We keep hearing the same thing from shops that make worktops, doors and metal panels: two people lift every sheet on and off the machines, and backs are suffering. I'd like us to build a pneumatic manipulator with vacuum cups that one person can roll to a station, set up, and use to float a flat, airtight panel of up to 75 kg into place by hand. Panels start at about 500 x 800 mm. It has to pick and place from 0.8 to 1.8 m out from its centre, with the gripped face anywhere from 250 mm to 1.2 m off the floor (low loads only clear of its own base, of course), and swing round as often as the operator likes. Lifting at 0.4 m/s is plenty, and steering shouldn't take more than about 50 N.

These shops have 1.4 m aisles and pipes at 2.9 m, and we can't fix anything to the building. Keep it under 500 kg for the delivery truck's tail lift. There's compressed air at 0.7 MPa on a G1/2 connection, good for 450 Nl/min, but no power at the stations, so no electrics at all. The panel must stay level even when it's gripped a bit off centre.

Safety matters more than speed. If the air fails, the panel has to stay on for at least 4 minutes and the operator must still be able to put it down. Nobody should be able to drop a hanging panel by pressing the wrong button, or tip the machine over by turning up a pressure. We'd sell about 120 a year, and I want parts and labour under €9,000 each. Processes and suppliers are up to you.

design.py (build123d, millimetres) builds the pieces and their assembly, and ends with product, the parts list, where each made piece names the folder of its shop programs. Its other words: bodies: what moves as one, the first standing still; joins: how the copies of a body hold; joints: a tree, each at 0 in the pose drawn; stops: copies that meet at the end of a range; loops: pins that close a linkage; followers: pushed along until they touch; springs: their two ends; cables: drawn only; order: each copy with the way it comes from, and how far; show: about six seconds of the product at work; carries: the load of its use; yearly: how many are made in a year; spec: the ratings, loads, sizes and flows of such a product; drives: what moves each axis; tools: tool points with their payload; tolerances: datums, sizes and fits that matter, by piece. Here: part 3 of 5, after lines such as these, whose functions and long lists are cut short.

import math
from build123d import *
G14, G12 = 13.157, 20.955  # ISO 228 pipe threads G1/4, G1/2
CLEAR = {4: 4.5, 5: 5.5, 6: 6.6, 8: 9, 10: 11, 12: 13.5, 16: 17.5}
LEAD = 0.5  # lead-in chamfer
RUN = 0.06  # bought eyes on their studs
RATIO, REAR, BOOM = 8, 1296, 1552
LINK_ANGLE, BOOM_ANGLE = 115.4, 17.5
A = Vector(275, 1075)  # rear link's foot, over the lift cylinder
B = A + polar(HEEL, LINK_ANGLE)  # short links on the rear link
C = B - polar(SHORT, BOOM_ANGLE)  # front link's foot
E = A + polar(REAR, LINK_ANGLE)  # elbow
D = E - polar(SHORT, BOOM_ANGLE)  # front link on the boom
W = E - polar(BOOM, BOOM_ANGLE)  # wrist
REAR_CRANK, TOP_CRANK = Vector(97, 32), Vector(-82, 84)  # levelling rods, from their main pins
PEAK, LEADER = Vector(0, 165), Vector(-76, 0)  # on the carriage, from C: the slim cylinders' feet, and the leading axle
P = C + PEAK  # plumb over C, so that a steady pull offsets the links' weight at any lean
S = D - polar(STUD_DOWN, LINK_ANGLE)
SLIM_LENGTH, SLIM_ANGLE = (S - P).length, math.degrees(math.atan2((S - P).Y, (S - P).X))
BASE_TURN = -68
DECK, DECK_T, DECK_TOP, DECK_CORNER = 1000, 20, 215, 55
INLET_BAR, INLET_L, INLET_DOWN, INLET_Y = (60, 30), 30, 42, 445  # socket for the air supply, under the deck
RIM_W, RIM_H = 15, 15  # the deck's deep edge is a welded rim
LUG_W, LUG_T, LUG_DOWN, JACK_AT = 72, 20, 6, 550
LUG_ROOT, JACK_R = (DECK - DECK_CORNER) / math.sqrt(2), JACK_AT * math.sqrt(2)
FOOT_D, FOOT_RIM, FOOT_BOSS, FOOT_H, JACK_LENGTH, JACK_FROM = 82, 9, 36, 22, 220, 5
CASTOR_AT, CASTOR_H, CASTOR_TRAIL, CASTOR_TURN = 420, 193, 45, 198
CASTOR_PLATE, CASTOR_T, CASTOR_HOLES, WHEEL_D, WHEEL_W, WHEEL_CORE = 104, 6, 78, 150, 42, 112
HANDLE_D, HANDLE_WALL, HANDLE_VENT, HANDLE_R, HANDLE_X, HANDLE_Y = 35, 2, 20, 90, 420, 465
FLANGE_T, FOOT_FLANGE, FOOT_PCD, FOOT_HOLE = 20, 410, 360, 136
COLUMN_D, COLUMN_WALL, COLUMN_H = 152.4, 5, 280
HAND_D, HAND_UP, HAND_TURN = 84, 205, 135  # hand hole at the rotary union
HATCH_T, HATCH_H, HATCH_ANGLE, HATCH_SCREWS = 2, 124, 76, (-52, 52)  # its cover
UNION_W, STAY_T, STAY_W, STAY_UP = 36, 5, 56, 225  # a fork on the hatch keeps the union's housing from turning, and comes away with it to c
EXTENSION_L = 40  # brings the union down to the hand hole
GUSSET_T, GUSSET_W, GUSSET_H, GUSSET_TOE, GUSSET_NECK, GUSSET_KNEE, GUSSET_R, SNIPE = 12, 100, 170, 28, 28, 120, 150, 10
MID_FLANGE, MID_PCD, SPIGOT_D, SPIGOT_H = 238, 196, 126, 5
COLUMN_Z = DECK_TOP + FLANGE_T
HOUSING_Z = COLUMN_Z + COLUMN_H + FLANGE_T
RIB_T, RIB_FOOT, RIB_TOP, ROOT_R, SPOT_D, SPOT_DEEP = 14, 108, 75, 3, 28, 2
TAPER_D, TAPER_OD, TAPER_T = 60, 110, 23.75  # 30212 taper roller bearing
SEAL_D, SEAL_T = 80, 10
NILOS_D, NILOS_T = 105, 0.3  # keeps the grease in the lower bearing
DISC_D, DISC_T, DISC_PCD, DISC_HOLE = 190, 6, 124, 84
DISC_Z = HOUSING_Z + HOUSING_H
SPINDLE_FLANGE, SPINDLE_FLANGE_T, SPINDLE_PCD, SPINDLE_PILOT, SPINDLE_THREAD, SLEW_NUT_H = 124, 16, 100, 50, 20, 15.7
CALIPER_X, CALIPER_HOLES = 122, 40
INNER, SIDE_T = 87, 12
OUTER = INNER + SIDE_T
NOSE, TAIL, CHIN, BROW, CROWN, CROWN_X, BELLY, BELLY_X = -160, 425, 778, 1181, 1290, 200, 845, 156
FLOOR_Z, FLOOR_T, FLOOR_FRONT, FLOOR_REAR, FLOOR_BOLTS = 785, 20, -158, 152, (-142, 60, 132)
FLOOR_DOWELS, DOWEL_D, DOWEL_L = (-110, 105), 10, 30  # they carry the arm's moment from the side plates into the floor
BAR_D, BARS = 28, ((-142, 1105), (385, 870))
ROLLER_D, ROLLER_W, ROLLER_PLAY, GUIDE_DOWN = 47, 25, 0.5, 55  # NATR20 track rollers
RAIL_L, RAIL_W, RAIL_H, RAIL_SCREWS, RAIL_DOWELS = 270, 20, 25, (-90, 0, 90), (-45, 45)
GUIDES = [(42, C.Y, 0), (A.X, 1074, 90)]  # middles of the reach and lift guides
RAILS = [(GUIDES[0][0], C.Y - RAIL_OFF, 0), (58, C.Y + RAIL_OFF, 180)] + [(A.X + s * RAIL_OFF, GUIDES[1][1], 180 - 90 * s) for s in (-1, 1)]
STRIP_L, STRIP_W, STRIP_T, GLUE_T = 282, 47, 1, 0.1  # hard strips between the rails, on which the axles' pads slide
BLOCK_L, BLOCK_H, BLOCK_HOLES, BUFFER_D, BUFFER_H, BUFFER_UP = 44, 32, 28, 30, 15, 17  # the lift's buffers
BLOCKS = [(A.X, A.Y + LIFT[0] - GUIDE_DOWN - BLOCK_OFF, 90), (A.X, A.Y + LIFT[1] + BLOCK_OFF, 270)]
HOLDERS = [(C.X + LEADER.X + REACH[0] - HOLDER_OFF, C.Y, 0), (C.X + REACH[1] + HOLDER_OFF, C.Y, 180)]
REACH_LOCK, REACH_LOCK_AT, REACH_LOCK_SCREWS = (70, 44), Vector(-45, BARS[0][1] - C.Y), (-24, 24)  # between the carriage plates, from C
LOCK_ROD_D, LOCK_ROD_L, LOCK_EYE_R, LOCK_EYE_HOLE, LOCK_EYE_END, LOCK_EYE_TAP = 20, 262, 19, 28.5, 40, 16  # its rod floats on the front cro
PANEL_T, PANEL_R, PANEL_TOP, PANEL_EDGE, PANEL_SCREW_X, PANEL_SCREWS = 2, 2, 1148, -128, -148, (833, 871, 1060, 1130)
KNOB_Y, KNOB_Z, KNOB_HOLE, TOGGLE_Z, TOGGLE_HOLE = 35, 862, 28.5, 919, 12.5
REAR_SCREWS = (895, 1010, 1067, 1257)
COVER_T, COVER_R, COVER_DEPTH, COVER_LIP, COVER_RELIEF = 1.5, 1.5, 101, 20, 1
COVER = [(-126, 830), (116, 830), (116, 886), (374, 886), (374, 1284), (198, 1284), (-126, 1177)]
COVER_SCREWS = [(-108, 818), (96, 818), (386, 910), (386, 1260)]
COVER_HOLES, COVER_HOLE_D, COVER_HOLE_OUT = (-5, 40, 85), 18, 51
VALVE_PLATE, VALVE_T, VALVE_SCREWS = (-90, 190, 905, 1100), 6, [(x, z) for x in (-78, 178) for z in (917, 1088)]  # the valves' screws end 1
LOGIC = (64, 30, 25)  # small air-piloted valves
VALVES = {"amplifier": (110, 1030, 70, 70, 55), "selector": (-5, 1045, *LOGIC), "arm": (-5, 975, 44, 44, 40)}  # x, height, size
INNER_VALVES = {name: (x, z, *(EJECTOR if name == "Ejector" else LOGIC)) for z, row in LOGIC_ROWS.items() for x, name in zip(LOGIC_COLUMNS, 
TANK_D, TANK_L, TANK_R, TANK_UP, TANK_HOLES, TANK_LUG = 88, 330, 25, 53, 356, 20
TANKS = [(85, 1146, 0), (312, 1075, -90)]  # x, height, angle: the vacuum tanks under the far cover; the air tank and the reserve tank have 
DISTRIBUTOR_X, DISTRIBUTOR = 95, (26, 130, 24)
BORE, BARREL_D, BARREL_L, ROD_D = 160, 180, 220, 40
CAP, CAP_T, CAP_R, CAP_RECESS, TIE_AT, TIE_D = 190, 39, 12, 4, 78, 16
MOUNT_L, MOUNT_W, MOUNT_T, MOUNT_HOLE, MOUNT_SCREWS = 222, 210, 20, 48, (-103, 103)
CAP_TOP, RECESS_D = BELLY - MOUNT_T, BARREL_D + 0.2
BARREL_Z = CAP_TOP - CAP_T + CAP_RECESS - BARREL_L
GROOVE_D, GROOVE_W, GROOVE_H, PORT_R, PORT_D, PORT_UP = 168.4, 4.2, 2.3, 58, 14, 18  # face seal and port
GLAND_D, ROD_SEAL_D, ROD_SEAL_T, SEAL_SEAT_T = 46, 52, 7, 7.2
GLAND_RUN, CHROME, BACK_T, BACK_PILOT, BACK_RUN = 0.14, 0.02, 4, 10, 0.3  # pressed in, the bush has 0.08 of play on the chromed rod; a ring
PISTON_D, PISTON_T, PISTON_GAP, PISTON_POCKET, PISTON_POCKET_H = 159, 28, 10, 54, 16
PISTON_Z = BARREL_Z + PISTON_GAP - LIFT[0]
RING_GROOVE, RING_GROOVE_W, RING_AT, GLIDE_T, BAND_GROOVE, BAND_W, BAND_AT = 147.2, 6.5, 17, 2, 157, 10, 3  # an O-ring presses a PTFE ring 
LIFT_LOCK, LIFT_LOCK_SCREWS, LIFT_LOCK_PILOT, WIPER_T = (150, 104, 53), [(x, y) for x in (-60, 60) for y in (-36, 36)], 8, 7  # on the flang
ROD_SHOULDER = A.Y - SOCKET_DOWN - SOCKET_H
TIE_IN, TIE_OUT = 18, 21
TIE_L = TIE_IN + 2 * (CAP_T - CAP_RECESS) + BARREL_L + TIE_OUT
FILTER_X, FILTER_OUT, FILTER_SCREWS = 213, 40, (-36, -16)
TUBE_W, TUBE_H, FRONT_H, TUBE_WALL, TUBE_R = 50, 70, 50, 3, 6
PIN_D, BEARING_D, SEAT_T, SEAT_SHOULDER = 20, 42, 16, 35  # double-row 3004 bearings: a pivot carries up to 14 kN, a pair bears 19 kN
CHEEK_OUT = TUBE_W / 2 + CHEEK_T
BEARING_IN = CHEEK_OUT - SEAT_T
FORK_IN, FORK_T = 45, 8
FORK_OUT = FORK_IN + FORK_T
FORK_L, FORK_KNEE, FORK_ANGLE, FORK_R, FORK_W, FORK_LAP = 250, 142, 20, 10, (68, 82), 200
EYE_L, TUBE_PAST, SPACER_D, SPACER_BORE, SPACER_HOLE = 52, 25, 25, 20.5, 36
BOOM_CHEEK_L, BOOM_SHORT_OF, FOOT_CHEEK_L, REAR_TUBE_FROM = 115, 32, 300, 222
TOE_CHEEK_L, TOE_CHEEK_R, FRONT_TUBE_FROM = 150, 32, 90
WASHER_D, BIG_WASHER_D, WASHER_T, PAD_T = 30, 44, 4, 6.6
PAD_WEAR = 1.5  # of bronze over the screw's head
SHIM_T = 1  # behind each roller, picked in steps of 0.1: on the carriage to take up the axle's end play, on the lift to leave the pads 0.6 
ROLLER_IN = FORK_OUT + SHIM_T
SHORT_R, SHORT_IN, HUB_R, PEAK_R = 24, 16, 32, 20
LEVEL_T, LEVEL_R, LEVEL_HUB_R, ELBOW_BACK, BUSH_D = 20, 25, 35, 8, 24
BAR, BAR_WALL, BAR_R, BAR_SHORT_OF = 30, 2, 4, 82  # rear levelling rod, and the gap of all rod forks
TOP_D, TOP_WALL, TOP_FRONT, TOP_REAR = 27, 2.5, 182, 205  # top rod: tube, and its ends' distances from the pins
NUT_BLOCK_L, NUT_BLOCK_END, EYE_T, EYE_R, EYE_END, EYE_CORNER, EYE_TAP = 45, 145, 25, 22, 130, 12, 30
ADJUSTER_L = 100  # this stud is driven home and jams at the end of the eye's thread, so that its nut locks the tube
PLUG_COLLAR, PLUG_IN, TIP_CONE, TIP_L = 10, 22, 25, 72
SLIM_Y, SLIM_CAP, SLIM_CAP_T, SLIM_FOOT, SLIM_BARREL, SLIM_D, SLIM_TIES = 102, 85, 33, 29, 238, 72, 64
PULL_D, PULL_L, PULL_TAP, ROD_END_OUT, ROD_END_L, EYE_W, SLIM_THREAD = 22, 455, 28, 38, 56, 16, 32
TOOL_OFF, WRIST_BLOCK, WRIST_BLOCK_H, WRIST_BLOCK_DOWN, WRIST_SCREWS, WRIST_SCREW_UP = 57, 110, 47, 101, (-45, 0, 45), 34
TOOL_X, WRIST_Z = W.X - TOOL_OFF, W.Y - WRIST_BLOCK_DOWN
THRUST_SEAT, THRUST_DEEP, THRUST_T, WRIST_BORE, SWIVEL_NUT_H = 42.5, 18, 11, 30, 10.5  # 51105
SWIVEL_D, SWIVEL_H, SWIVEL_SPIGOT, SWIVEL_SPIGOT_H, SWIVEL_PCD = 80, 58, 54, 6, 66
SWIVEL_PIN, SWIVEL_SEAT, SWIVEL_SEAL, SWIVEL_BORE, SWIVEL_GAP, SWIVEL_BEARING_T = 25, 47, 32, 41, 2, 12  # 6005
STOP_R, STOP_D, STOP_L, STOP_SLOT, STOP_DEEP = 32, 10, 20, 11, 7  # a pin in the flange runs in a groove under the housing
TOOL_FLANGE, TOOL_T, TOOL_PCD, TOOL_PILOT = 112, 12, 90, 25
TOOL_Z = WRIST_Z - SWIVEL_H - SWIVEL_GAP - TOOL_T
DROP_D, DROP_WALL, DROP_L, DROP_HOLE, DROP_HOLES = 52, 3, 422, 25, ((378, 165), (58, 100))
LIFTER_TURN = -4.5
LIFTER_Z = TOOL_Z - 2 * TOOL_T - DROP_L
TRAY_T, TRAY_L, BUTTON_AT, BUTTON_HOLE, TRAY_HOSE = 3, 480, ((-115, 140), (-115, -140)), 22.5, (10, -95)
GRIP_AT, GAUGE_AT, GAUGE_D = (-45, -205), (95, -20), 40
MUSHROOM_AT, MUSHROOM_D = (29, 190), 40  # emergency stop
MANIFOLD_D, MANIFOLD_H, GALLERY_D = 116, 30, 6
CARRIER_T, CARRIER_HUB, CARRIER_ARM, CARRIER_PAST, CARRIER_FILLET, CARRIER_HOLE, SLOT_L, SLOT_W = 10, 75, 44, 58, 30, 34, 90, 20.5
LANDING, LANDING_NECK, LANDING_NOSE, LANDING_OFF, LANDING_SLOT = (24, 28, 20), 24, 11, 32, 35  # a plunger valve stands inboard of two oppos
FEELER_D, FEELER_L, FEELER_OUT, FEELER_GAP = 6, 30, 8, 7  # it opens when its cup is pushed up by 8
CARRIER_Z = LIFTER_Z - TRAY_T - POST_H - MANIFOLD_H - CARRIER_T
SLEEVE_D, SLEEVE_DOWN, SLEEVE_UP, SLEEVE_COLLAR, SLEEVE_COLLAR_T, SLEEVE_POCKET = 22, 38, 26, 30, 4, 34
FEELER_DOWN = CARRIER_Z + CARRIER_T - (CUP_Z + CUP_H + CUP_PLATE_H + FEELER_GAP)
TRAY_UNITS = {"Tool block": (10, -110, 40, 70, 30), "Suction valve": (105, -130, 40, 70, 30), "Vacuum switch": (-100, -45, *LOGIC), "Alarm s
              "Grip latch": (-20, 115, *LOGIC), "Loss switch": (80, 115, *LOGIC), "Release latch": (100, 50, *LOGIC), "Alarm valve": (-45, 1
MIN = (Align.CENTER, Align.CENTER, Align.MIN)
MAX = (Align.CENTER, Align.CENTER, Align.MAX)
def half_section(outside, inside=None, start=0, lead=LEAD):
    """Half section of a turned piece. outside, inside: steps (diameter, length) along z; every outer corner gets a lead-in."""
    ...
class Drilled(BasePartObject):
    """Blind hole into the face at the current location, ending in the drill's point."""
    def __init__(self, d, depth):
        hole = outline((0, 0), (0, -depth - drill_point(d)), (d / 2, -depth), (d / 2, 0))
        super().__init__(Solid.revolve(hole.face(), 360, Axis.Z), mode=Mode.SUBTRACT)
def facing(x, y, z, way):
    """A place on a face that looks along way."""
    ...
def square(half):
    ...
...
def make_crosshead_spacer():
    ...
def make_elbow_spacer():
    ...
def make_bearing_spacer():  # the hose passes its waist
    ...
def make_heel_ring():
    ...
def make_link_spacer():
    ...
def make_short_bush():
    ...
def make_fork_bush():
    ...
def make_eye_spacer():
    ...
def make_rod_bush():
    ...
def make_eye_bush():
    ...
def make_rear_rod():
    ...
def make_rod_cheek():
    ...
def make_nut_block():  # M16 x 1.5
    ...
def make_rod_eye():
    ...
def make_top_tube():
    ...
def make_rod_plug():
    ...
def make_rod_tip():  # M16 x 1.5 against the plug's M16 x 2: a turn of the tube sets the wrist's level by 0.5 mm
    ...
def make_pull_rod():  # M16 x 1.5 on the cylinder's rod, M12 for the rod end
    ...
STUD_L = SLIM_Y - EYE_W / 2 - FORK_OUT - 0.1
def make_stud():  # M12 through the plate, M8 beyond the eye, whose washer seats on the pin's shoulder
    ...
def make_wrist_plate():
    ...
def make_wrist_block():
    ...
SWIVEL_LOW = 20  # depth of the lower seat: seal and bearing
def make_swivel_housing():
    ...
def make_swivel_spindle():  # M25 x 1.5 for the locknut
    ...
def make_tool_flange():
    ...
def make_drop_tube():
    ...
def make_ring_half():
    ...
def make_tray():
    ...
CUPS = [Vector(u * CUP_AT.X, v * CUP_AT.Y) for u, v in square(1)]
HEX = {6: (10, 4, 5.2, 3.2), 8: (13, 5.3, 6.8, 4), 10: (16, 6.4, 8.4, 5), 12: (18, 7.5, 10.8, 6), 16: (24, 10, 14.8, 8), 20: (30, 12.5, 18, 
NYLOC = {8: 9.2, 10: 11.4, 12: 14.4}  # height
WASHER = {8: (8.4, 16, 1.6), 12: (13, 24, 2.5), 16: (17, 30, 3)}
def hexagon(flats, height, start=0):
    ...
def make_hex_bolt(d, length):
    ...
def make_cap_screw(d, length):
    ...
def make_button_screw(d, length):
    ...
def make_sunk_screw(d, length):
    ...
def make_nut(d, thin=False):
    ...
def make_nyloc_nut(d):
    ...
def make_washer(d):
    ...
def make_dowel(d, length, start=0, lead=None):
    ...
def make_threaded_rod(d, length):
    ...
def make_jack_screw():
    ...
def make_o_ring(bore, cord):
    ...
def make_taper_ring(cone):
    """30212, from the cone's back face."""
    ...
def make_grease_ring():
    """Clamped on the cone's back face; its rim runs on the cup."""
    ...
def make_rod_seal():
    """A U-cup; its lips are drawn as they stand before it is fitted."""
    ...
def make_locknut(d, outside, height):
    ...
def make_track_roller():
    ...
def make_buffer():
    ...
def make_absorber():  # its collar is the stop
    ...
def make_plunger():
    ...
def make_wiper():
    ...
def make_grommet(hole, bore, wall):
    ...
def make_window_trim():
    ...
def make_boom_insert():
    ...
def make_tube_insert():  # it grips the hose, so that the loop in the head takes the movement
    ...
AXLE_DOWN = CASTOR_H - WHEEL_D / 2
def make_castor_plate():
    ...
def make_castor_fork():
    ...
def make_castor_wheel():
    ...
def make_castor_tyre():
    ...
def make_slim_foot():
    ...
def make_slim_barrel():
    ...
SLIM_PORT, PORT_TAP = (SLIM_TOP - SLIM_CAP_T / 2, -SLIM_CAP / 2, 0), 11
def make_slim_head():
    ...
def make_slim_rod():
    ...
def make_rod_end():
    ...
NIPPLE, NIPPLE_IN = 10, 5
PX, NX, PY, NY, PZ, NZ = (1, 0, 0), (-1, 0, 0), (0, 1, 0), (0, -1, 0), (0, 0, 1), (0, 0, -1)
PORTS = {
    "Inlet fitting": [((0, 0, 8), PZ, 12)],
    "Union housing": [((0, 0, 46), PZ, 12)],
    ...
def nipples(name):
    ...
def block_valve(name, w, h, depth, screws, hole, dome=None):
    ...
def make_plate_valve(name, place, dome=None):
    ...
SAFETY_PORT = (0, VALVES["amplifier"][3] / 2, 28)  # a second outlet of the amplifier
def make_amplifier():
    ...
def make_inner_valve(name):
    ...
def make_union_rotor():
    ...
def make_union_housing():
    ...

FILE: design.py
THROTTLE_PORT = (-LIFT_LOCK[0] / 2, 30, 40)


def make_lift_lock():
    length, width, height = LIFT_LOCK
    with BuildPart() as part:
        with BuildSketch():
            RectangleRounded(length, width, 10)
        extrude(amount=height)
        Cylinder((MOUNT_HOLE - RUN) / 2, LIFT_LOCK_PILOT, align=MAX)
        with Locations((0, 0, height)):
            CounterBoreHole((ROD_D + BACK_RUN) / 2, MOUNT_HOLE / 2, WIPER_T)
        with Locations(*LIFT_LOCK_SCREWS):
            Hole(CLEAR[8] / 2)
        with Locations(facing(*THROTTLE_PORT, NX)):
            Hole(G14 / 2, PORT_TAP)
        add(nipples("Lift lock"))
    return part.part


def make_reach_lock():
    with BuildPart() as part:
        with BuildSketch():
            RectangleRounded(*REACH_LOCK, 4)
        extrude(amount=FORK_IN, both=True)
        with Locations(facing(0, 0, 0, PX)):
            Hole(LOCK_ROD_D / 2 + 0.04)
        with Locations(*[facing(x, 0, s * FORK_IN, (0, 0, s)) for x in REACH_LOCK_SCREWS for s in (-1, 1)]):
            Hole(8 / 2, 16)
        add(nipples("Reach lock"))
    return part.part


def make_lock_rod():
    with BuildPart() as part:
        revolve(half_section([(12, LOCK_EYE_TAP - 2), (LOCK_ROD_D, LOCK_ROD_L)], start=2 - LOCK_EYE_TAP, lead=1), Axis.Z)
    return part.part


def make_grease_nipple():
    with BuildPart() as part:
        add(screw_in(6, 6, 10, 4, (4, 7)))
        with Locations((0, 0, 8)):
            Sphere(3.2)
    return part.part


def make_slew_nipple():
    with BuildPart() as part:
        add(screw_in(6, 6, 7, 3))
        with Locations((0, 0, 3)):
            Drilled(5, LEAD)
    return part.part


def make_distributor():
    return block_valve("Distributor", *DISTRIBUTOR, [(0, y) for _, y in DISTRIBUTOR_SCREWS], CLEAR[5])


def screw_in(thread, length, flats, height, body=None, name=None):
    """A fitting with a male pipe thread below z = 0, a hexagon, and a round body (diameter, height)."""
    with BuildPart() as part:
        add(hexagon(flats, height))
        Cylinder(thread / 2, length, align=MAX)
        if body:
            Cylinder(body[0] / 2, body[1], align=MIN)
        if name:
            add(nipples(name))
    return part.part


def adapter(thread, length, flats, height):
    """A hexagon with a male pipe thread below z = 0, and the same thread, female, in its top."""
    with BuildPart() as part:
        add(screw_in(thread, length, flats, height))
        with Locations((0, 0, height)):
            Hole(thread / 2, length + 2)
    return part.part


def make_inlet_valve():
    with BuildPart() as part:
        add(screw_in(G12, 13, 27, 44, (14, 68)))
        with Locations((18, 0, 34)):
            Box(10, 14, 44)
    return part.part


def make_tank(name):
    with BuildPart() as part:
        with Locations(facing(0, 0, TANK_UP, PX)):
            Cylinder(TANK_D / 2, TANK_L)
        fillet(part.edges().filter_by(GeomType.CIRCLE), TANK_R)
        with GridLocations(TANK_HOLES - TANK_LUG, 0, 2, 1):
            Box(2 * TANK_LUG, TANK_LUG, VALVE_T, align=MIN)
        with GridLocations(TANK_HOLES - 3 * TANK_LUG + VALVE_T, 0, 2, 1):
            Box(VALVE_T, TANK_LUG, TANK_UP, align=MIN)
        add(nipples(name))
        with GridLocations(TANK_HOLES, 0, 2, 1):
            Hole(CLEAR[6] / 2)
    return part.part


EXHAUST_L = 30


def make_quick_exhaust():
    with BuildPart() as part:
        add(adapter(G14, 9, 24, EXHAUST_L))
        with Locations(facing(0, 11, EXHAUST_L / 3, PY)):
            add(make_knob(13, 14))
    return part.part


def make_blanking_plug():
    with BuildPart() as part:
        revolve(half_section([(4, NIPPLE_IN), (6, 12)], start=-NIPPLE_IN), Axis.Z)
    return part.part


def make_landing_valve():
    with BuildPart() as part:
        with BuildSketch():
            RectangleRounded(*LANDING[:2], 3)
        extrude(amount=LANDING[2])
        revolve(half_section([(LANDING_NOSE, FEELER_DOWN - FEELER_OUT - LANDING_NECK), (16, LANDING_NECK + 1)], start=FEELER_OUT - FEELER_DOWN), Axis.Z)
        with Locations(facing(0, 0, FEELER_OUT - FEELER_DOWN, NZ)):
            Hole(FEELER_D / 2 + 0.05, FEELER_L)
        add(nipples("Landing valve"))
    return part.part


FILTER_Z = 767
FILTER_HOLES = [(A.X + x - FILTER_X, CAP_TOP - PORT_UP - FILTER_Z) for x in FILTER_SCREWS]


def make_filter_regulator():
    with BuildPart() as part:
        Box(44, 44, 36)
        Cylinder(15, 45, align=MIN)
        Cylinder(17, 44, align=MAX)
        with Locations((32, -6, -24)):
            Box(24, 22, 32)
        with Locations((0, FILTER_OUT / 2, 0)):
            Box(24, FILTER_OUT, 16)
        with Locations((21, FILTER_OUT - 2, 21)):
            Box(66, 4, 58)
        with Locations(*[facing(x, FILTER_OUT, z, PY) for x, z in FILTER_HOLES]):
            Hole(CLEAR[6] / 2, 4)
        add(nipples("Filter regulator"))
    return part.part


def make_knob(d, height):
    with BuildPart() as part:
        Cylinder(d / 2, height, align=MIN)
        fillet(part.edges().sort_by(Axis.Z)[-1], min(d / 8, height / 2))
    return part.part


def make_balance_knob():
    with BuildPart() as part:
        add(make_knob(25, 30))
        Cylinder(3, 12, align=MIN, mode=Mode.SUBTRACT)
    return part.part


def panel_valve(name, w, h, depth, neck, neck_length, stem):
    with BuildPart() as part:
        Box(w, h, depth, align=MAX)
        Cylinder(neck / 2, neck_length, align=MIN)
        Cylinder(3, stem, align=MIN)
        add(nipples(name))
    return part.part


def make_brake_caliper():  # its spring chamber works the pads through a lever: 3.9 kN x 2 x 0.4 x 85 mm
    gap = FLOOR_Z - DISC_Z - DISC_T / 2
    with BuildPart() as part:
        with Locations((-6, 0)):
            Box(68, 60, 47, align=MAX)
        with Locations(facing(3, 28, -47, PY)):
            add(make_knob(76, 90))
        with Locations((-CALIPER_X, 0, -gap)):
            Cylinder(DISC_D / 2 + 3, DISC_T + 0.6, mode=Mode.SUBTRACT)
        with Locations(*[(0, y) for _, y in CALIPER_SCREWS]):
            Hole(8 / 2, 18)
        add(nipples("Brake caliper"))
    return part.part


def make_hose_tee():
    with BuildPart() as part:
        with BuildSketch(Plane.YZ):
            RectangleRounded(22, 14, 4)
        extrude(amount=30, both=True)
        add(nipples("Hose tee"))
    return part.part


def make_cable_tie():
    with BuildPart() as part:
        with BuildSketch(Plane.YZ):
            with Locations((0, 7)):
                RectangleRounded(BAR + 2.4, BAR + 16.4, 3)
                RectangleRounded(BAR, BAR + 14, 1.8, mode=Mode.SUBTRACT)
        extrude(amount=2.5, both=True)
    return part.part


def make_button_valve(name="Button valve"):
    with BuildPart() as part:
        Box(30, 36, 36, align=MAX)
        Hole(22 / 2, 10)
        add(nipples(name))
    return part.part


def make_button(d, height):
    with BuildPart() as part:
        add(make_knob(d, height))
        Cylinder(22 / 2, TRAY_T + 8, align=MAX)
    return part.part


def make_stop_button():
    with BuildPart() as part:
        add(make_button(28, 9))
        Cylinder(10, 16, align=MIN)
        with Locations((0, 0, 16)):
            add(make_knob(MUSHROOM_D, 12))
    return part.part


def make_stem_elbow():
    with BuildPart() as part:
        add(hexagon(16, 9))
        with Locations((0, 0, 7)):
            add(make_knob(17, 16))
        add(nipples("Stem elbow"))
        with Locations(facing(0, 0, 0, NZ)):
            Hole(10 / 2, 9)
    return part.part


# ================================================================ where things stand
def side(point, angle=0):
    """A frame in the arm's plane: x at this angle, z along the pins, toward the near side."""
    return Pos(point[0] if isinstance(point, tuple) else point.X, 0, point[1] if isinstance(point, tuple) else point.Y) * Rot(90, 0, 0) * Rot(0, 0, angle)


def both(place, out):
    """Near and far copy, each looking outward."""
    return [place * Pos(0, 0, out), place * Rot(180, 0, 0) * Pos(0, 0, out)]


def twins(place, out, thickness):
    """Near and far copy of a flat plate, the same way up."""
    return [place * Pos(0, 0, out), place * Pos(0, 0, -out - thickness)]


FLIP, ALONG = Rot(180, 0, 0), Rot(0, 90, 0)
BASE, HEAD = Rot(0, 0, BASE_TURN), side((0, 0))
CORNERS = [BASE * Rot(0, 0, 45 + 90 * k) for k in range(4)]
EDGES = [BASE * Rot(0, 0, 90 * k) for k in range(4)]
JACKS = [corner * Pos(JACK_R, 0) for corner in CORNERS]
CASTORS = [BASE * Pos(x, y, DECK_TOP - DECK_T) for x, y in square(CASTOR_AT)]
FORKS = [castor * Rot(0, 0, CASTOR_TURN) for castor in CASTORS]
WHEELS = [fork * Pos(CASTOR_TRAIL, 0, -AXLE_DOWN) * Rot(90, 0, 0) for fork in FORKS]
COLUMN = BASE * Rot(0, 0, HAND_TURN) * Pos(0, 0, COLUMN_Z)
INLET = BASE * Location(Plane((0, INLET_Y, DECK_TOP - DECK_T - INLET_DOWN), x_dir=PZ, z_dir=PY))
CYLINDER = Pos(A.X, 0)
BACK = Pos(TAIL, 0) * Rot(90, 90, 0)
GUIDE = A - Vector(0, GUIDE_DOWN)
AXLES = [A, GUIDE, C, C + LEADER]
PIVOTS = [A, B, C, D, E, W]
ROD_PINS = [A + REAR_CRANK, E + REAR_CRANK, E + TOP_CRANK]
REAR_LINK, FRONT_LINK, BOOM_LINK = side(A, LINK_ANGLE), side(C, LINK_ANGLE), side(W, BOOM_ANGLE)

REAR_ROD, TOP_ROD, SLIM = side(ROD_PINS[0], LINK_ANGLE), side(W + TOP_CRANK, BOOM_ANGLE), side(P, SLIM_ANGLE)
SLIMS = [SLIM * Pos(0, 0, s * SLIM_Y) for s in (1, -1)]
STUDS = both(side(P), FORK_OUT) + both(side(S), FORK_OUT)
MOUTHS = [REAR_LINK * Pos(REAR_TUBE_FROM, 0), REAR_LINK * Pos(REAR - FORK_LAP, 0) * Rot(0, 180, 0),
          BOOM_LINK * Pos(-TUBE_PAST, 0), BOOM_LINK * Pos(BOOM_TUBE_L - TUBE_PAST, 0) * Rot(0, 0, 180)]
RAIL_AT = [both(side((x, z), angle + 180 * far), INNER)[far] for far in (0, 1) for x, z, angle in RAILS]
BLOCK_AT, HOLDER_AT, STRIP_AT = ([both(side((x, z), angle), INNER)[far] for far in (0, 1) for x, z, angle in places] for places in (BLOCKS, HOLDERS, GUIDES))
ABSORBERS = [holder * Pos(RAIL_W / 2, 0, -BLOCK_H / 2) * ALONG for holder in HOLDER_AT]
WRIST = Pos(TOOL_X, 0, WRIST_Z)
LIFTER = Pos(TOOL_X, 0) * Rot(0, 0, LIFTER_TURN)
CUP_PLACES = [LIFTER * Pos(cup) * Rot(0, 0, math.degrees(math.atan2(-cup.Y, -cup.X))) for cup in CUPS]
STEM_NUT_Z = CARRIER_Z + SLEEVE_UP
TOOL_BOLTS = circle_of(TOOL_PCD, first=0)
PANEL = [Pos(PANEL_X + PANEL_T, s * KNOB_Y, z) * Rot(0, -90, 0) for z in (KNOB_Z, TOGGLE_Z) for s in (1, -1)]
AT = {  # valves and fittings, by copy
    "Inlet valve-1": INLET * Pos(0, 0, INLET_L) * Rot(0, 0, 180), "Inlet fitting-1": INLET * FLIP,
    "Union housing-1": COLUMN * Pos(0, 0, SPINDLE_Z - EXTENSION_L - COLUMN_Z) * FLIP,
    "Spindle fitting-1": Pos(0, 0, SPINDLE_Z + SPINDLE_L),
    "Filter regulator-1": Pos(FILTER_X, -CAP / 2 - FILTER_OUT, FILTER_Z),
    "Air tank-1": both(side(TANKS[0][:2]), OUTER)[0], "Reserve tank-1": both(side(TANKS[1][:2], TANKS[1][2]), OUTER)[0], **{f"Vacuum tank-{k}": both(side((x, z), angle), OUTER)[1] for k, (x, z, angle) in enumerate(TANKS, 1)},
    "Distributor-1": Pos(DISTRIBUTOR_X, 0, FLOOR_Z + FLOOR_T),
    **{name: side(VALVES[key][:2]) * Pos(0, 0, OUTER + VALVE_T) for name, key in (("Amplifier-1", "amplifier"), ("Selector-1", "selector"), ("Arm regulator-1", "arm"))},
    **{f"{name}-1": side(place[:2]) * Pos(0, 0, OUTER) * FLIP for name, place in INNER_VALVES.items()},
    "Balance regulator-1": PANEL[0], "Balance regulator-2": PANEL[1], "Toggle valve-1": PANEL[2], "Toggle valve-2": PANEL[3],
    "Blocking valve-1": Pos(A.X + CAP / 2, 0, CAP_TOP - PORT_UP) * ALONG,
    "Brake caliper-1": Pos(CALIPER_X, 0, FLOOR_Z),
    "Lift lock-1": CYLINDER * Pos(0, 0, BELLY), "Lock throttle-1": CYLINDER * Pos(0, 0, BELLY) * facing(*THROTTLE_PORT, NX) * Pos(0, 0, EXHAUST_L),
    "Sense elbow-1": Location(Plane((A.X, CAP / 2, BARREL_Z + CAP_RECESS - CAP_T + PORT_UP), x_dir=PZ, z_dir=PY)),
    "Reach lock-1": side(C + REACH_LOCK_AT),
    "Hose tee-1": REAR_ROD * Pos(385, 4, BAR / 2 + 7),
    **{f"Port check-{k}": slim * facing(*SLIM_PORT, NY) for k, slim in enumerate(SLIMS, 1)},
    **{f"{name}-1": LIFTER * Pos(x, y, LIFTER_Z - TRAY_T - height) for name, (x, y, *_, height) in TRAY_UNITS.items()},
    "Vacuum gauge-1": LIFTER * Pos(*GAUGE_AT, LIFTER_Z),
    "Release valve-1": LIFTER * Pos(0, 0, CARRIER_Z + CARRIER_T) * Rot(0, 0, 90) * FLIP,
    **{f"Button valve-{k + 1}": LIFTER * Pos(*at, LIFTER_Z - TRAY_T) for k, at in enumerate([*BUTTON_AT, GRIP_AT])},
    "Stop valve-1": LIFTER * Pos(*MUSHROOM_AT, LIFTER_Z - TRAY_T) * Rot(0, 0, -90),
    **{f"Landing valve-{k}": cup * Pos(LANDING_OFF, 0, CARRIER_Z + CARRIER_T) for k, cup in enumerate(CUP_PLACES[::2], 1)},
    "Vacuum filter-1": LIFTER * Pos(0, 0, CARRIER_Z + CARRIER_T + MANIFOLD_H) * Rot(0, 0, 45),
    **{f"Manifold fitting-{k + 1}": LIFTER * Rot(0, 0, 45 + 90 * k) * Pos(MANIFOLD_D / 2, 0, CARRIER_Z + CARRIER_T + MANIFOLD_H / 2) * ALONG for k in range(4)},
    **{f"Stem elbow-{k + 1}": place * Pos(0, 0, STEM_NUT_Z + NYLOC[10] + 1.1) for k, place in enumerate(CUP_PLACES)},
}


def copies(piece, places):
    return [place * piece for place in places]


def placed(name):
    return [place for copy, place in AT.items() if copy.rpartition("-")[0] == name]


def outside(points, out):
    """Screws in the near side, then in the far side."""
    return [both(side(p), out)[far] for far in (0, 1) for p in points]


def pin_ends(points, out):
    """Near and far end of one pin after the other."""
    return [place for p in points for place in both(side(p), out)]


def mouth(copy, k):
    """Where a hose or plug enters this port."""
    at, way, _ = PORTS[copy.rpartition("-")[0]][k]
    return AT[copy] * facing(*Vector(at) + Vector(way) * NIPPLE, way)


SPARE_PORTS = [("Balance regulator-2", 0), ("Toggle valve-1", 2)]
BRACKET_SCREWS = ([side(p) * Pos(0, 0, OUTER + VALVE_T) for p in VALVE_SCREWS + TANK_SCREWS[:2]] + [both(side(p), OUTER + VALVE_T)[1] for p in TANK_SCREWS]
                  + [AT["Filter regulator-1"] * facing(x, FILTER_OUT - 4, z, NY) for x, z in FILTER_HOLES]
                  + [side(p) * Pos(0, 0, OUTER + VALVE_T) for p in TANK_SCREWS[2:]])
PIVOT_BEARINGS = pin_ends(PIVOTS, BEARING_IN) + [side(E) * Pos(0, 0, -SEAT_T / 2)]  # the last one carries the elbow plate

if __name__ == "__main__":
    assembly = Compound(children=[
        BASE * Pos(0, 0, DECK_TOP - DECK_T) * make_deck(),  # Deck-1
        *copies(make_rim_bar(), [edge * Pos(0, (RIM_W - DECK) / 2, DECK_TOP - DECK_T - RIM_H / 2) for edge in EDGES]),  # Rim bar
        *copies(make_lug(), [jack * Pos(0, 0, DECK_TOP - LUG_DOWN - LUG_T) for jack in JACKS]),  # Lug
        BASE * Pos(0, HANDLE_Y) * make_push_handle(),  # Push handle-1
        *copies(make_jack_screw(), [jack * Pos(0, 0, JACK_FROM + JACK_LENGTH) for jack in JACKS]),  # Jack screw
        *copies(make_jack_foot(), JACKS),  # Jack foot
        *copies(make_nut(20, thin=True), [jack * Pos(0, 0, FOOT_H) for jack in JACKS]),  # Jack nut
        *copies(make_castor_plate(), CASTORS),  # Castor plate
        *copies(make_castor_fork(), FORKS),  # Castor fork
        *copies(make_castor_wheel(), WHEELS),  # Castor wheel
        *copies(make_castor_tyre(), WHEELS),  # Castor tyre
        *copies(make_hex_bolt(10, 16), [castor * Pos(x, y, -CASTOR_T) * FLIP for castor in CASTORS for x, y in square(CASTOR_HOLES / 2)]),  # Castor bolt
        BASE * Pos(0, 0, DECK_TOP) * make_foot_flange(),  # Foot flange-1
        COLUMN * make_column(),  # Column-1
        *copies(make_gusset(), [edge * Pos(COLUMN_D / 2, GUSSET_T / 2, COLUMN_Z) * Rot(90, 0, 0) for edge in EDGES]),  # Gusset
        BASE * Pos(0, 0, HOUSING_Z - FLANGE_T) * make_middle_flange(),  # Middle flange-1
        COLUMN * Pos(0, 0, STAY_UP) * make_union_stay(),  # Union stay-1
        COLUMN * Pos(0, 0, HAND_UP) * make_hatch(),  # Hatch-1
        *copies(make_button_screw(5, 10), [COLUMN * facing(COLUMN_D / 2 + HATCH_T, 0, HAND_UP + z, PX) for z in HATCH_SCREWS]),  # Hatch screw
        *copies(make_washer(16), [BASE * Pos(p.X, p.Y, COLUMN_Z) for p in circle_of(FOOT_PCD)]),  # Foot washer
        *copies(make_hex_bolt(16, 40), [BASE * Pos(p.X, p.Y, COLUMN_Z + WASHER[16][2]) for p in circle_of(FOOT_PCD)]),  # Foot bolt
        INLET * make_inlet_socket(),  # Inlet socket-1
        AT["Inlet valve-1"] * make_inlet_valve(),  # Inlet valve-1
        AT["Inlet fitting-1"] * screw_in(G12, 12, 22, 8, name="Inlet fitting"),  # Inlet fitting-1
        BASE * Pos(0, 0, HOUSING_Z) * make_slew_housing(),  # Slew housing-1
        *copies(make_washer(12), [BASE * Pos(p.X, p.Y, HOUSING_Z + FLANGE_T - SPOT_DEEP) for p in circle_of(MID_PCD)]),  # Housing washer
        *copies(make_hex_bolt(12, 40), [BASE * Pos(p.X, p.Y, HOUSING_Z + FLANGE_T - SPOT_DEEP + WASHER[12][2]) for p in circle_of(MID_PCD)]),  # Housing bolt
        *copies(make_taper_ring(True), [Pos(0, 0, UPPER_CONE) * FLIP, Pos(0, 0, LOWER_CONE)]),  # Slew cone
        *copies(make_taper_ring(False), [Pos(0, 0, UPPER_CONE) * FLIP, Pos(0, 0, LOWER_CONE)]),  # Slew cup
        Pos(0, 0, DISC_Z - SEAL_T - 0.5) * sleeve(TAPER_OD, SEAL_D, SEAL_T),  # Slew seal-1
        *copies(make_slew_nipple(), [BASE * Pos(0, 0, HOUSING_Z) * way for way in GREASE_WAYS]),  # Slew nipple
        *copies(make_brake_disc(), [edge * Pos(0, 0, DISC_Z) for edge in EDGES[::2]]),  # Brake disc
        *copies(make_sunk_screw(6, 16), [BASE * Pos(p.X, p.Y, DISC_Z + DISC_T) for p in DISC_SCREWS]),  # Disc screw
        Pos(0, 0, SPINDLE_Z) * make_slew_spindle(),  # Slew spindle-1
        Pos(0, 0, LOWER_CONE) * make_grease_ring(),  # Grease ring-1
        Pos(0, 0, LOWER_CONE - NILOS_T) * FLIP * make_locknut(TAPER_D, 80, SLEW_NUT_H),  # Slew locknut-1
        Pos(0, 0, SPINDLE_Z) * FLIP * adapter(G12, 12, 27, EXTENSION_L),  # Union extension-1
        Pos(0, 0, SPINDLE_Z - EXTENSION_L) * FLIP * make_union_rotor(),  # Rotary union-1
        AT["Union housing-1"] * make_union_housing(),  # Union housing-1
        AT["Spindle fitting-1"] * screw_in(G12, 12, 22, 8, name="Spindle fitting"),  # Spindle fitting-1
        Pos(0, 0, FLOOR_Z) * make_head_floor(),  # Head floor-1
        *copies(make_cap_screw(10, 35), [Pos(p.X, p.Y, FLOOR_Z + FLOOR_T) for p in circle_of(SPINDLE_PCD, 8, 22.5)]),  # Floor screw
        AT["Brake caliper-1"] * make_brake_caliper(),  # Brake caliper-1
        *copies(make_cap_screw(8, 35), [Pos(x, y, FLOOR_Z + FLOOR_T) for x, y in CALIPER_SCREWS]),  # Caliper screw
        *copies(make_side_plate(), twins(HEAD, INNER, SIDE_T)),  # Side plate
        *copies(make_window_trim(), twins(HEAD, INNER, SIDE_T)),  # Window trim
        *copies(make_dowel(DOWEL_D, DOWEL_L), outside(FRAME_DOWELS, OUTER - DOWEL_L)),  # Frame dowel
        *copies(make_cross_bar(), [side(p) for p in BARS]),  # Cross bar
        *copies(make_hex_bolt(12, 30), [both(side(p), OUTER + PANEL_T * (p[0] < PANEL_EDGE))[far] for far in (0, 1) for p in FRAME_BOLTS]),  # Frame bolt
        *copies(make_rail(), RAIL_AT),  # Rail
        *copies(make_dowel(6, 24), outside(along(RAILS, RAIL_DOWELS), OUTER - 24)),  # Rail dowel
        *copies(make_wear_strip(), [strip * Pos(0, 0, -STRIP_T - GLUE_T) for strip in STRIP_AT]),  # Wear strip
        *copies(make_buffer_block(), BLOCK_AT),  # Buffer block
        *copies(make_buffer(), [block * Pos(RAIL_W / 2, 0, -BUFFER_UP) * ALONG for block in BLOCK_AT]),  # Buffer
        *copies(make_cap_screw(8, 25), outside(GUIDE_SCREWS, OUTER)),  # Guide screw
        *copies(make_absorber_block(), HOLDER_AT),  # Absorber block
        *copies(make_absorber(), ABSORBERS),  # Absorber
        *copies(make_plunger(), ABSORBERS),  # Plunger
        *copies(make_sunk_screw(6, 40), [place * FLIP for place in outside(HOLDER_SCREWS, INNER - BLOCK_H)]),  # Block screw
        make_front_panel(),  # Front panel-1
        BACK * make_rear_panel(),  # Rear panel-1
        HEAD * Pos(0, 0, OUTER) * make_near_cover(),  # Near cover-1
        HEAD * Pos(0, 0, -OUTER) * make_far_cover(),  # Far cover-1
        *copies(make_button_screw(5, 10), outside([(PANEL_SCREW_X, z) for z in PANEL_SCREWS], OUTER + PANEL_T) + outside(COVER_SCREWS, OUTER + COVER_T) + [BACK * Pos(s * (INNER + SIDE_T / 2), z, PANEL_T) for s in (-1, 1) for z in REAR_SCREWS]),  # Panel screw
        *copies(make_grommet(COVER_HOLE_D, 14, COVER_T), [Pos(x, -OUTER - COVER_HOLE_OUT, COVER[0][1]) * FLIP for x in COVER_HOLES]),  # Cover grommet
        HEAD * Pos(0, 0, OUTER) * make_valve_plate(),  # Valve plate-1
        AT["Air tank-1"] * make_tank("Air tank"),  # Air tank-1
        AT["Reserve tank-1"] * make_tank("Reserve tank"),  # Reserve tank-1
        *copies(make_tank("Vacuum tank"), placed("Vacuum tank")),  # Vacuum tank
        *copies(make_cap_screw(6, 14), BRACKET_SCREWS),  # Bracket screw
        AT["Amplifier-1"] * make_amplifier(),  # Amplifier-1
        AT["Amplifier-1"] * facing(*SAFETY_PORT, PY) * screw_in(G12, 12, 24, 12, (20, 36)),  # Safety valve-1
        AT["Selector-1"] * make_plate_valve("Selector", VALVES["selector"]),  # Selector-1
        AT["Arm regulator-1"] * make_plate_valve("Arm regulator", VALVES["arm"], (28, 34)),  # Arm regulator-1
        AT["Trip valve-1"] * make_inner_valve("Trip valve"),  # Trip valve-1
        AT["Ejector-1"] * make_inner_valve("Ejector"),  # Ejector-1
        AT["Overspeed valve-1"] * make_inner_valve("Overspeed valve"),  # Overspeed valve-1
        AT["Run valve-1"] * make_inner_valve("Run valve"),  # Run valve-1
        AT["Cut-off valve-1"] * make_inner_valve("Cut-off valve"),  # Cut-off valve-1
        AT["Lowering valve-1"] * make_inner_valve("Lowering valve"),  # Lowering valve-1
        AT["Shuttle valve-1"] * make_inner_valve("Shuttle valve"),  # Shuttle valve-1
        AT["Unlock gate-1"] * make_inner_valve("Unlock gate"),  # Unlock gate-1
        AT["Lowering gate-1"] * make_inner_valve("Lowering gate"),  # Lowering gate-1
        *copies(make_cap_screw(5, 30), [side(p) * Pos(0, 0, OUTER - LOGIC[2]) * FLIP for p in INNER_SCREWS]),  # Valve screw
        AT["Distributor-1"] * make_distributor(),  # Distributor-1
        *copies(make_cap_screw(5, 60), [side(p) * Pos(0, 0, OUTER + VALVE_T + VALVES["amplifier"][4]) for p in valve_screws(*VALVES["amplifier"])]),  # Amplifier screw
        *copies(make_cap_screw(5, 30), [side(p) * Pos(0, 0, OUTER + VALVE_T + VALVES["selector"][4]) for p in valve_screws(*VALVES["selector"])]),  # Selector screw
        *copies(make_cap_screw(5, 45), [side(p) * Pos(0, 0, OUTER + VALVE_T + VALVES["arm"][4]) for p in valve_screws(*VALVES["arm"])]),  # Regulator screw
        *copies(make_cap_screw(5, 35), [Pos(x, y, FLOOR_Z + FLOOR_T + DISTRIBUTOR[2]) for x, y in DISTRIBUTOR_SCREWS]),  # Distributor screw
        *copies(panel_valve("Balance regulator", 40, 40, 44, 28, 14, 26), PANEL[:2]),  # Balance regulator
        *copies(make_balance_knob(), [place * Pos(0, 0, 14) for place in PANEL[:2]]),  # Balance knob
        *copies(sleeve(38, 28, 11, lead=1.5), [place * Pos(0, 0, PANEL_T) for place in PANEL[:2]]),  # Panel nut
        *copies(panel_valve("Toggle valve", 30, 30, 30, 12, 10, 24), PANEL[2:]),  # Toggle valve
        *copies(make_nut(12, thin=True), [place * Pos(0, 0, PANEL_T) for place in PANEL[2:]]),  # Toggle nut
        *copies(make_blanking_plug(), [mouth(*spare) for spare in SPARE_PORTS]),  # Blanking plug
        CYLINDER * Pos(0, 0, CAP_TOP) * make_cylinder_flange(),  # Cylinder flange-1
        *copies(make_cap_screw(6, 30), [CYLINDER * Pos(x, y, CAP_TOP) * FLIP for x, y in MOUNT_SCREW_AT]),  # Flange screw
        CYLINDER * Pos(0, 0, CAP_TOP) * FLIP * make_top_cap(),  # Top cap-1
        CYLINDER * Pos(0, 0, BARREL_Z + BARREL_L) * make_gland_bush(),  # Gland bush-1
        CYLINDER * Pos(0, 0, CAP_TOP - BACK_T - SEAL_SEAT_T) * make_rod_seal(),  # Rod seal-1
        CYLINDER * Pos(0, 0, CAP_TOP - BACK_T) * make_gland_ring(),  # Gland ring-1
        AT["Lift lock-1"] * make_lift_lock(),  # Lift lock-1
        AT["Lift lock-1"] * Pos(0, 0, LIFT_LOCK[2] - WIPER_T) * make_wiper(),  # Wiper-1
        *copies(make_cap_screw(8, 65), [AT["Lift lock-1"] * Pos(x, y, LIFT_LOCK[2]) for x, y in LIFT_LOCK_SCREWS]),  # Lift lock screw
        AT["Lift lock-1"] * facing(*THROTTLE_PORT, NX) * make_quick_exhaust(),  # Quick exhaust-1
        AT["Lock throttle-1"] * screw_in(G14, 9, 17, 8, (15, 24), "Lock throttle"),  # Lock throttle-1
        CYLINDER * Pos(0, 0, BARREL_Z) * make_barrel(),  # Barrel-1
        CYLINDER * Pos(0, 0, BARREL_Z + CAP_RECESS - CAP_T) * make_bottom_cap(),  # Bottom cap-1
        *copies(make_o_ring(167, 3), [CYLINDER * Pos(0, 0, z) for z in (BARREL_Z + BARREL_L + GROOVE_H / 2, BARREL_Z - GROOVE_H / 2)]),  # Barrel seal
        *copies(make_tie_rod(), [CYLINDER * Pos(x, y, CAP_TOP + TIE_IN - TIE_L) for x, y in square(TIE_AT)]),  # Tie rod
        *copies(make_washer(16), [CYLINDER * Pos(x, y, BARREL_Z + CAP_RECESS - CAP_T) * FLIP for x, y in square(TIE_AT)]),  # Tie washer
        *copies(make_nut(16), [CYLINDER * Pos(x, y, BARREL_Z + CAP_RECESS - CAP_T - WASHER[16][2]) * FLIP for x, y in square(TIE_AT)]),  # Tie nut
        CYLINDER * Pos(0, -CAP / 2, BARREL_Z + CAP_RECESS - CAP_T + PORT_UP) * Rot(90, 0, 0) * screw_in(G12, 10, 24, 5, (18, 9)),  # Silencer-1
        AT["Sense elbow-1"] * screw_in(G12, 10, 24, 6, (17, 24), "Sense elbow"),  # Sense elbow-1
        AT["Blocking valve-1"] * screw_in(G12, 12, 27, 8, (34, 44), "Blocking valve"),  # Blocking valve-1
        AT["Filter regulator-1"] * make_filter_regulator(),  # Filter regulator-1
        AT["Filter regulator-1"] * Pos(0, 0, 45) * make_knob(36, 26),  # Filter knob-1
        AT["Filter regulator-1"] * Pos(39, -17, -36) * Rot(90, 0, 0) * make_knob(40, 20),  # Gauge-1
        CYLINDER * Pos(0, 0, PISTON_Z) * make_piston(),  # Piston-1
        CYLINDER * Pos(0, 0, PISTON_Z + RING_AT + RING_GROOVE_W / 2) * make_o_ring(146, 5),  # Piston seal-1
        CYLINDER * Pos(0, 0, PISTON_Z + RING_AT + 0.1) * sleeve(BORE, BORE - 2 * GLIDE_T, RING_GROOVE_W - 0.2, lead=0),  # Glide ring-1
        CYLINDER * Pos(0, 0, PISTON_Z + BAND_AT + 0.1) * sleeve(BORE - 0.1, BAND_GROOVE, BAND_W, lead=0),  # Wear band-1
        CYLINDER * Pos(0, 0, PISTON_Z + PISTON_T - 0.8) * make_o_ring(24, 2),  # Neck seal-1
        CYLINDER * Pos(0, 0, PISTON_Z + PISTON_T - ROD_NECK) * make_piston_rod(),  # Piston rod-1
        CYLINDER * Pos(0, 0, PISTON_Z + PISTON_POCKET_H) * FLIP * make_nut(24, thin=True),  # Piston nut-1
        CYLINDER * Pos(0, 0, ROD_SHOULDER) * make_rod_socket(),  # Rod socket-1
        side(A) * Pos(0, 0, -LEVEL_T / 2) * make_crosshead(),  # Crosshead-1
        *copies(make_lift_axle(), [side(p) for p in AXLES[:2]]),  # Lift axle
        *copies(make_axle(), [side(p) for p in AXLES[2:]]),  # Axle
        *copies(make_track_roller(), pin_ends(AXLES, ROLLER_IN)),  # Track roller
        *copies(make_axle_pad(), pin_ends(AXLES, AXLE_L / 2) + pin_ends([B], FORK_IN)),  # Axle pad
        *copies(make_sunk_screw(8, 25), pin_ends(AXLES, AXLE_L / 2 + PAD_T - PAD_WEAR) + pin_ends([B], FORK_IN + PAD_T - PAD_WEAR)),  # Pad screw
        *copies(make_crosshead_spacer(), pin_ends([A], LEVEL_T / 2)),  # Crosshead spacer
        *copies(make_spacer("roller"), pin_ends([A], CHEEK_OUT)),  # Roller spacer
        *copies(make_spacer("guide"), pin_ends([GUIDE], LEVEL_T / 2)),  # Guide spacer
        *copies(sleeve(27, PIN_D, SEAT_T, lead=0.3), PIVOT_BEARINGS),  # Pivot inner ring
        *copies(sleeve(BEARING_D, 27.6, SEAT_T, lead=0.3), PIVOT_BEARINGS),  # Pivot outer ring
        *copies(make_bearing_spacer(), [side(p) * Pos(0, 0, -BEARING_IN) for p in (D, W)]),  # Bearing spacer
        *copies(make_spacer("fork"), pin_ends((B, C), CHEEK_OUT)),  # Fork ring
        *copies(make_fork_bush(), pin_ends((D, E, W), FORK_IN)),  # Fork bush
        side(B) * make_link_spacer(),  # Link spacer-1
        *copies(make_heel_ring(), pin_ends((B, C), SHORT_OUT + SHORT_PLAY)),  # Heel ring
        side(AXLES[3]) * Pos(0, 0, -FORK_IN) * make_spacer("carriage"),  # Carriage spacer-1
        *copies(make_carriage_plate(), twins(side(C), FORK_IN, FORK_T)),  # Carriage plate
        *copies(sleeve(28, PIN_D, SHIM_T, lead=0), pin_ends(AXLES, FORK_OUT)),  # Roller shim
        AT["Reach lock-1"] * make_reach_lock(),  # Reach lock-1

        side(BARS[0]) * Pos(LOCK_EYE_END, 0) * ALONG * make_lock_rod(),  # Lock rod-1
        side(BARS[0]) * Pos(0, 0, -LEVEL_T / 2) * make_lock_eye(),  # Lock eye-1
        *copies(make_button_screw(8, 20), outside([C + p for p in REACH_LOCK_HOLES], FORK_OUT)),  # Reach lock screw
        side(B) * make_heel_pin(),  # Heel pin-1
        *copies(make_pivot_pin(), [side(p) for p in (D, E, W, W + TOP_CRANK)]),  # Pivot pin
        *copies(make_pin_washer(), pin_ends((D, E, W, W + TOP_CRANK), FORK_OUT)),  # Pin washer
        *copies(make_hex_bolt(10, 20), pin_ends((D, E, W, W + TOP_CRANK), FORK_OUT + WASHER_T) + pin_ends(ROD_PINS, ROD_PIN_L / 2 + WASHER_T)),  # Pin bolt
        REAR_LINK * Pos(REAR_TUBE_FROM, 0) * make_rear_tube(),  # Rear tube-1
        *copies(make_foot_cheek(), both(REAR_LINK, TUBE_W / 2)),  # Foot cheek
        *copies(make_rear_fork(), both(side(E, LINK_ANGLE + 180), FORK_IN)),  # Rear fork
        FRONT_LINK * Pos(FRONT_TUBE_FROM, 0) * make_front_tube(),  # Front tube-1
        *copies(make_toe_cheek(), both(FRONT_LINK, TUBE_W / 2)),  # Toe cheek
        *copies(make_eye_cheek(), both(BOOM_LINK, TUBE_W / 2)),  # Eye cheek
        *copies(make_front_fork(), both(side(D, LINK_ANGLE + 180), FORK_IN)),  # Front fork
        *copies(make_short_link(), twins(side(C, BOOM_ANGLE), SHORT_IN, FORK_T)),  # Short link
        side(C) * make_short_bush(),  # Short bush-1
        BOOM_LINK * Pos(-TUBE_PAST, 0) * make_boom_tube(),  # Boom tube-1
        *copies(make_tube_insert(), MOUTHS[:2]),  # Tube insert
        *copies(make_boom_insert(), MOUTHS[2:]),  # Boom insert
        *copies(make_boom_cheek(), both(side(E, BOOM_ANGLE + 180), TUBE_W / 2)),  # Boom cheek
        side(E) * Pos(0, 0, -LEVEL_T / 2) * make_elbow_plate(),  # Elbow plate-1
        *copies(make_elbow_spacer(), pin_ends([E], SEAT_T / 2)),  # Elbow spacer
        *copies(make_rod_bush(), [side(p) for p in ROD_PINS]),  # Rod bush
        side(W + TOP_CRANK) * make_eye_bush(),  # Eye bush-1
        *copies(make_rod_pin(), [side(p) for p in ROD_PINS]),  # Rod pin
        *copies(make_rod_washer(), pin_ends(ROD_PINS, ROD_PIN_L / 2)),  # Rod washer
        REAR_ROD * Pos(BAR_SHORT_OF, 0) * make_rear_rod(),  # Rear rod-1
        *copies(make_rod_cheek(), [place for p, angle in zip(ROD_PINS, (LINK_ANGLE, LINK_ANGLE + 180, BOOM_ANGLE + 180)) for place in both(side(p, angle), BAR / 2)]),  # Rod cheek
        TOP_ROD * Pos(BOOM - NUT_BLOCK_END, 0) * ALONG * make_nut_block(),  # Nut block-1
        TOP_ROD * Pos(BOOM - TOP_REAR, 0) * FLIP * Rot(0, -90, 0) * make_rod_tip(),  # Rod tip-1
        TOP_ROD * Pos(TOP_FRONT, 0) * ALONG * make_top_tube(),  # Top tube-1
        TOP_ROD * Pos(TOP_FRONT, 0) * ALONG * make_rod_plug(),  # Rod plug-1
        TOP_ROD * Pos(TOP_FRONT - PLUG_COLLAR - HEX[16][2], 0) * ALONG * make_nut(16),  # Adjuster nut-1
        TOP_ROD * Pos(EYE_END - EYE_TAP + ADJUSTER_L, 0) * ALONG * make_threaded_rod(16, ADJUSTER_L),  # Adjuster stud-1
        TOP_ROD * Pos(0, 0, -EYE_T / 2) * make_rod_eye(),  # Rod eye-1
        *copies(make_eye_spacer(), pin_ends([W + TOP_CRANK], FORK_IN)),  # Eye spacer
        *copies(make_stud(), STUDS),  # Stud
        *copies(make_nyloc_nut(12), [stud * Pos(0, 0, -FORK_T) * FLIP for stud in STUDS]),  # Stud nut
        *copies(make_washer(8), [stud * Pos(0, 0, STUD_L + EYE_W + 0.2) for stud in STUDS]),  # Eye washer
        *copies(make_nyloc_nut(8), [stud * Pos(0, 0, STUD_L + EYE_W + 0.2 + WASHER[8][2]) for stud in STUDS]),  # Eye nut
        *copies(make_slim_foot(), SLIMS),  # Slim foot
        *copies(make_slim_barrel(), SLIMS),  # Slim barrel
        *copies(make_slim_head(), SLIMS),  # Slim head
        *copies(make_slim_rod(), SLIMS),  # Slim rod
        *copies(screw_in(G14, 9, 17, 8, (15, 16), "Port check"), placed("Port check")),  # Port check
        *copies(make_nut(16, thin=True), [slim * Pos(SLIM_LENGTH - ROD_END_OUT - PULL_L - HEX[16][3], 0) * ALONG for slim in SLIMS]),  # Pull nut
        *copies(make_pull_rod(), [slim * Pos(SLIM_LENGTH - ROD_END_OUT - PULL_L / 2, 0) * ALONG for slim in SLIMS]),  # Pull rod
        *copies(make_rod_end(), [slim * Pos(SLIM_LENGTH, 0) for slim in SLIMS]),  # Rod end
        AT["Hose tee-1"] * make_hose_tee(),  # Hose tee-1
        AT["Hose tee-1"] * Pos(0, -4, -BAR / 2 - 7) * make_cable_tie(),  # Cable tie-1
        *copies(make_wrist_plate(), twins(side(W), FORK_IN, FORK_T)),  # Wrist plate
        WRIST * make_wrist_block(),  # Wrist block-1
        WRIST * facing(-WRIST_BLOCK / 2, 0, WRIST_SCREW_UP, NX) * make_grease_nipple(),  # Grease nipple-1
        *copies(make_button_screw(8, 20), outside([(TOOL_X + x, WRIST_Z + WRIST_SCREW_UP) for x in WRIST_SCREWS], FORK_OUT)),  # Wrist screw
        WRIST * Pos(0, 0, -SWIVEL_H) * make_swivel_housing(),  # Swivel housing-1
        *copies(make_sunk_screw(6, 60), [WRIST * Pos(p.X, p.Y, WRIST_BLOCK_H) for p in circle_of(SWIVEL_PCD)]),  # Swivel screw
        *copies(sleeve(32, SWIVEL_PIN, SWIVEL_BEARING_T, lead=0.3), [WRIST * Pos(0, 0, z - SWIVEL_BEARING_T) for z in (SWIVEL_SPIGOT_H, SWIVEL_LOW - SWIVEL_H)]),  # Swivel inner ring
        *copies(sleeve(SWIVEL_SEAT, 32.6, SWIVEL_BEARING_T, lead=0.3), [WRIST * Pos(0, 0, z - SWIVEL_BEARING_T) for z in (SWIVEL_SPIGOT_H, SWIVEL_LOW - SWIVEL_H)]),  # Swivel outer ring
        WRIST * Pos(0, 0, -SWIVEL_H) * sleeve(SWIVEL_SEAT, SWIVEL_SEAL, 7),  # Swivel seal-1
        WRIST * Pos(0, 0, WRIST_BLOCK_H - THRUST_DEEP) * sleeve(42, SWIVEL_PIN + 1, THRUST_T / 2, lead=0.3),  # Thrust seat ring-1
        WRIST * Pos(0, 0, WRIST_BLOCK_H - THRUST_DEEP + THRUST_T / 2) * sleeve(41.6, SWIVEL_PIN, THRUST_T / 2, lead=0.3),  # Thrust shaft ring-1
        WRIST * Pos(0, 0, WRIST_BLOCK_H - THRUST_DEEP + THRUST_T) * make_locknut(SWIVEL_PIN, 38, SWIVEL_NUT_H),  # Swivel locknut-1
        LIFTER * Pos(0, 0, TOOL_Z) * make_swivel_spindle(),  # Swivel spindle-1
        LIFTER * Pos(STOP_R, 0, TOOL_Z) * make_dowel(STOP_D, STOP_L),  # Stop pin-1
        *copies(make_tool_flange(), [LIFTER * Pos(0, 0, z) for z in (TOOL_Z - TOOL_T, LIFTER_Z)]),  # Tool flange
        LIFTER * Pos(0, 0, LIFTER_Z + TOOL_T) * make_drop_tube(),  # Drop tube-1
        *copies(make_button_screw(10, 22), [LIFTER * Pos(p.X, p.Y, TOOL_Z - TOOL_T) * FLIP for p in TOOL_BOLTS]),  # Tool screw
        *copies(make_grommet(DROP_HOLE, 21, DROP_WALL + 4), [LIFTER * Rot(0, 0, turn) * Pos(DROP_D / 2, 0, LIFTER_Z + TOOL_T + z) * ALONG for z, turn in DROP_HOLES]),  # Tube grommet
        *copies(make_ring_half(), [LIFTER * Pos(0, 0, LIFTER_Z - TRAY_T / 2) * Rot(0, 0, turn) for turn in (0, 180)]),  # Ring half
        LIFTER * Pos(0, 0, LIFTER_Z - TRAY_T) * make_tray(),  # Tray-1
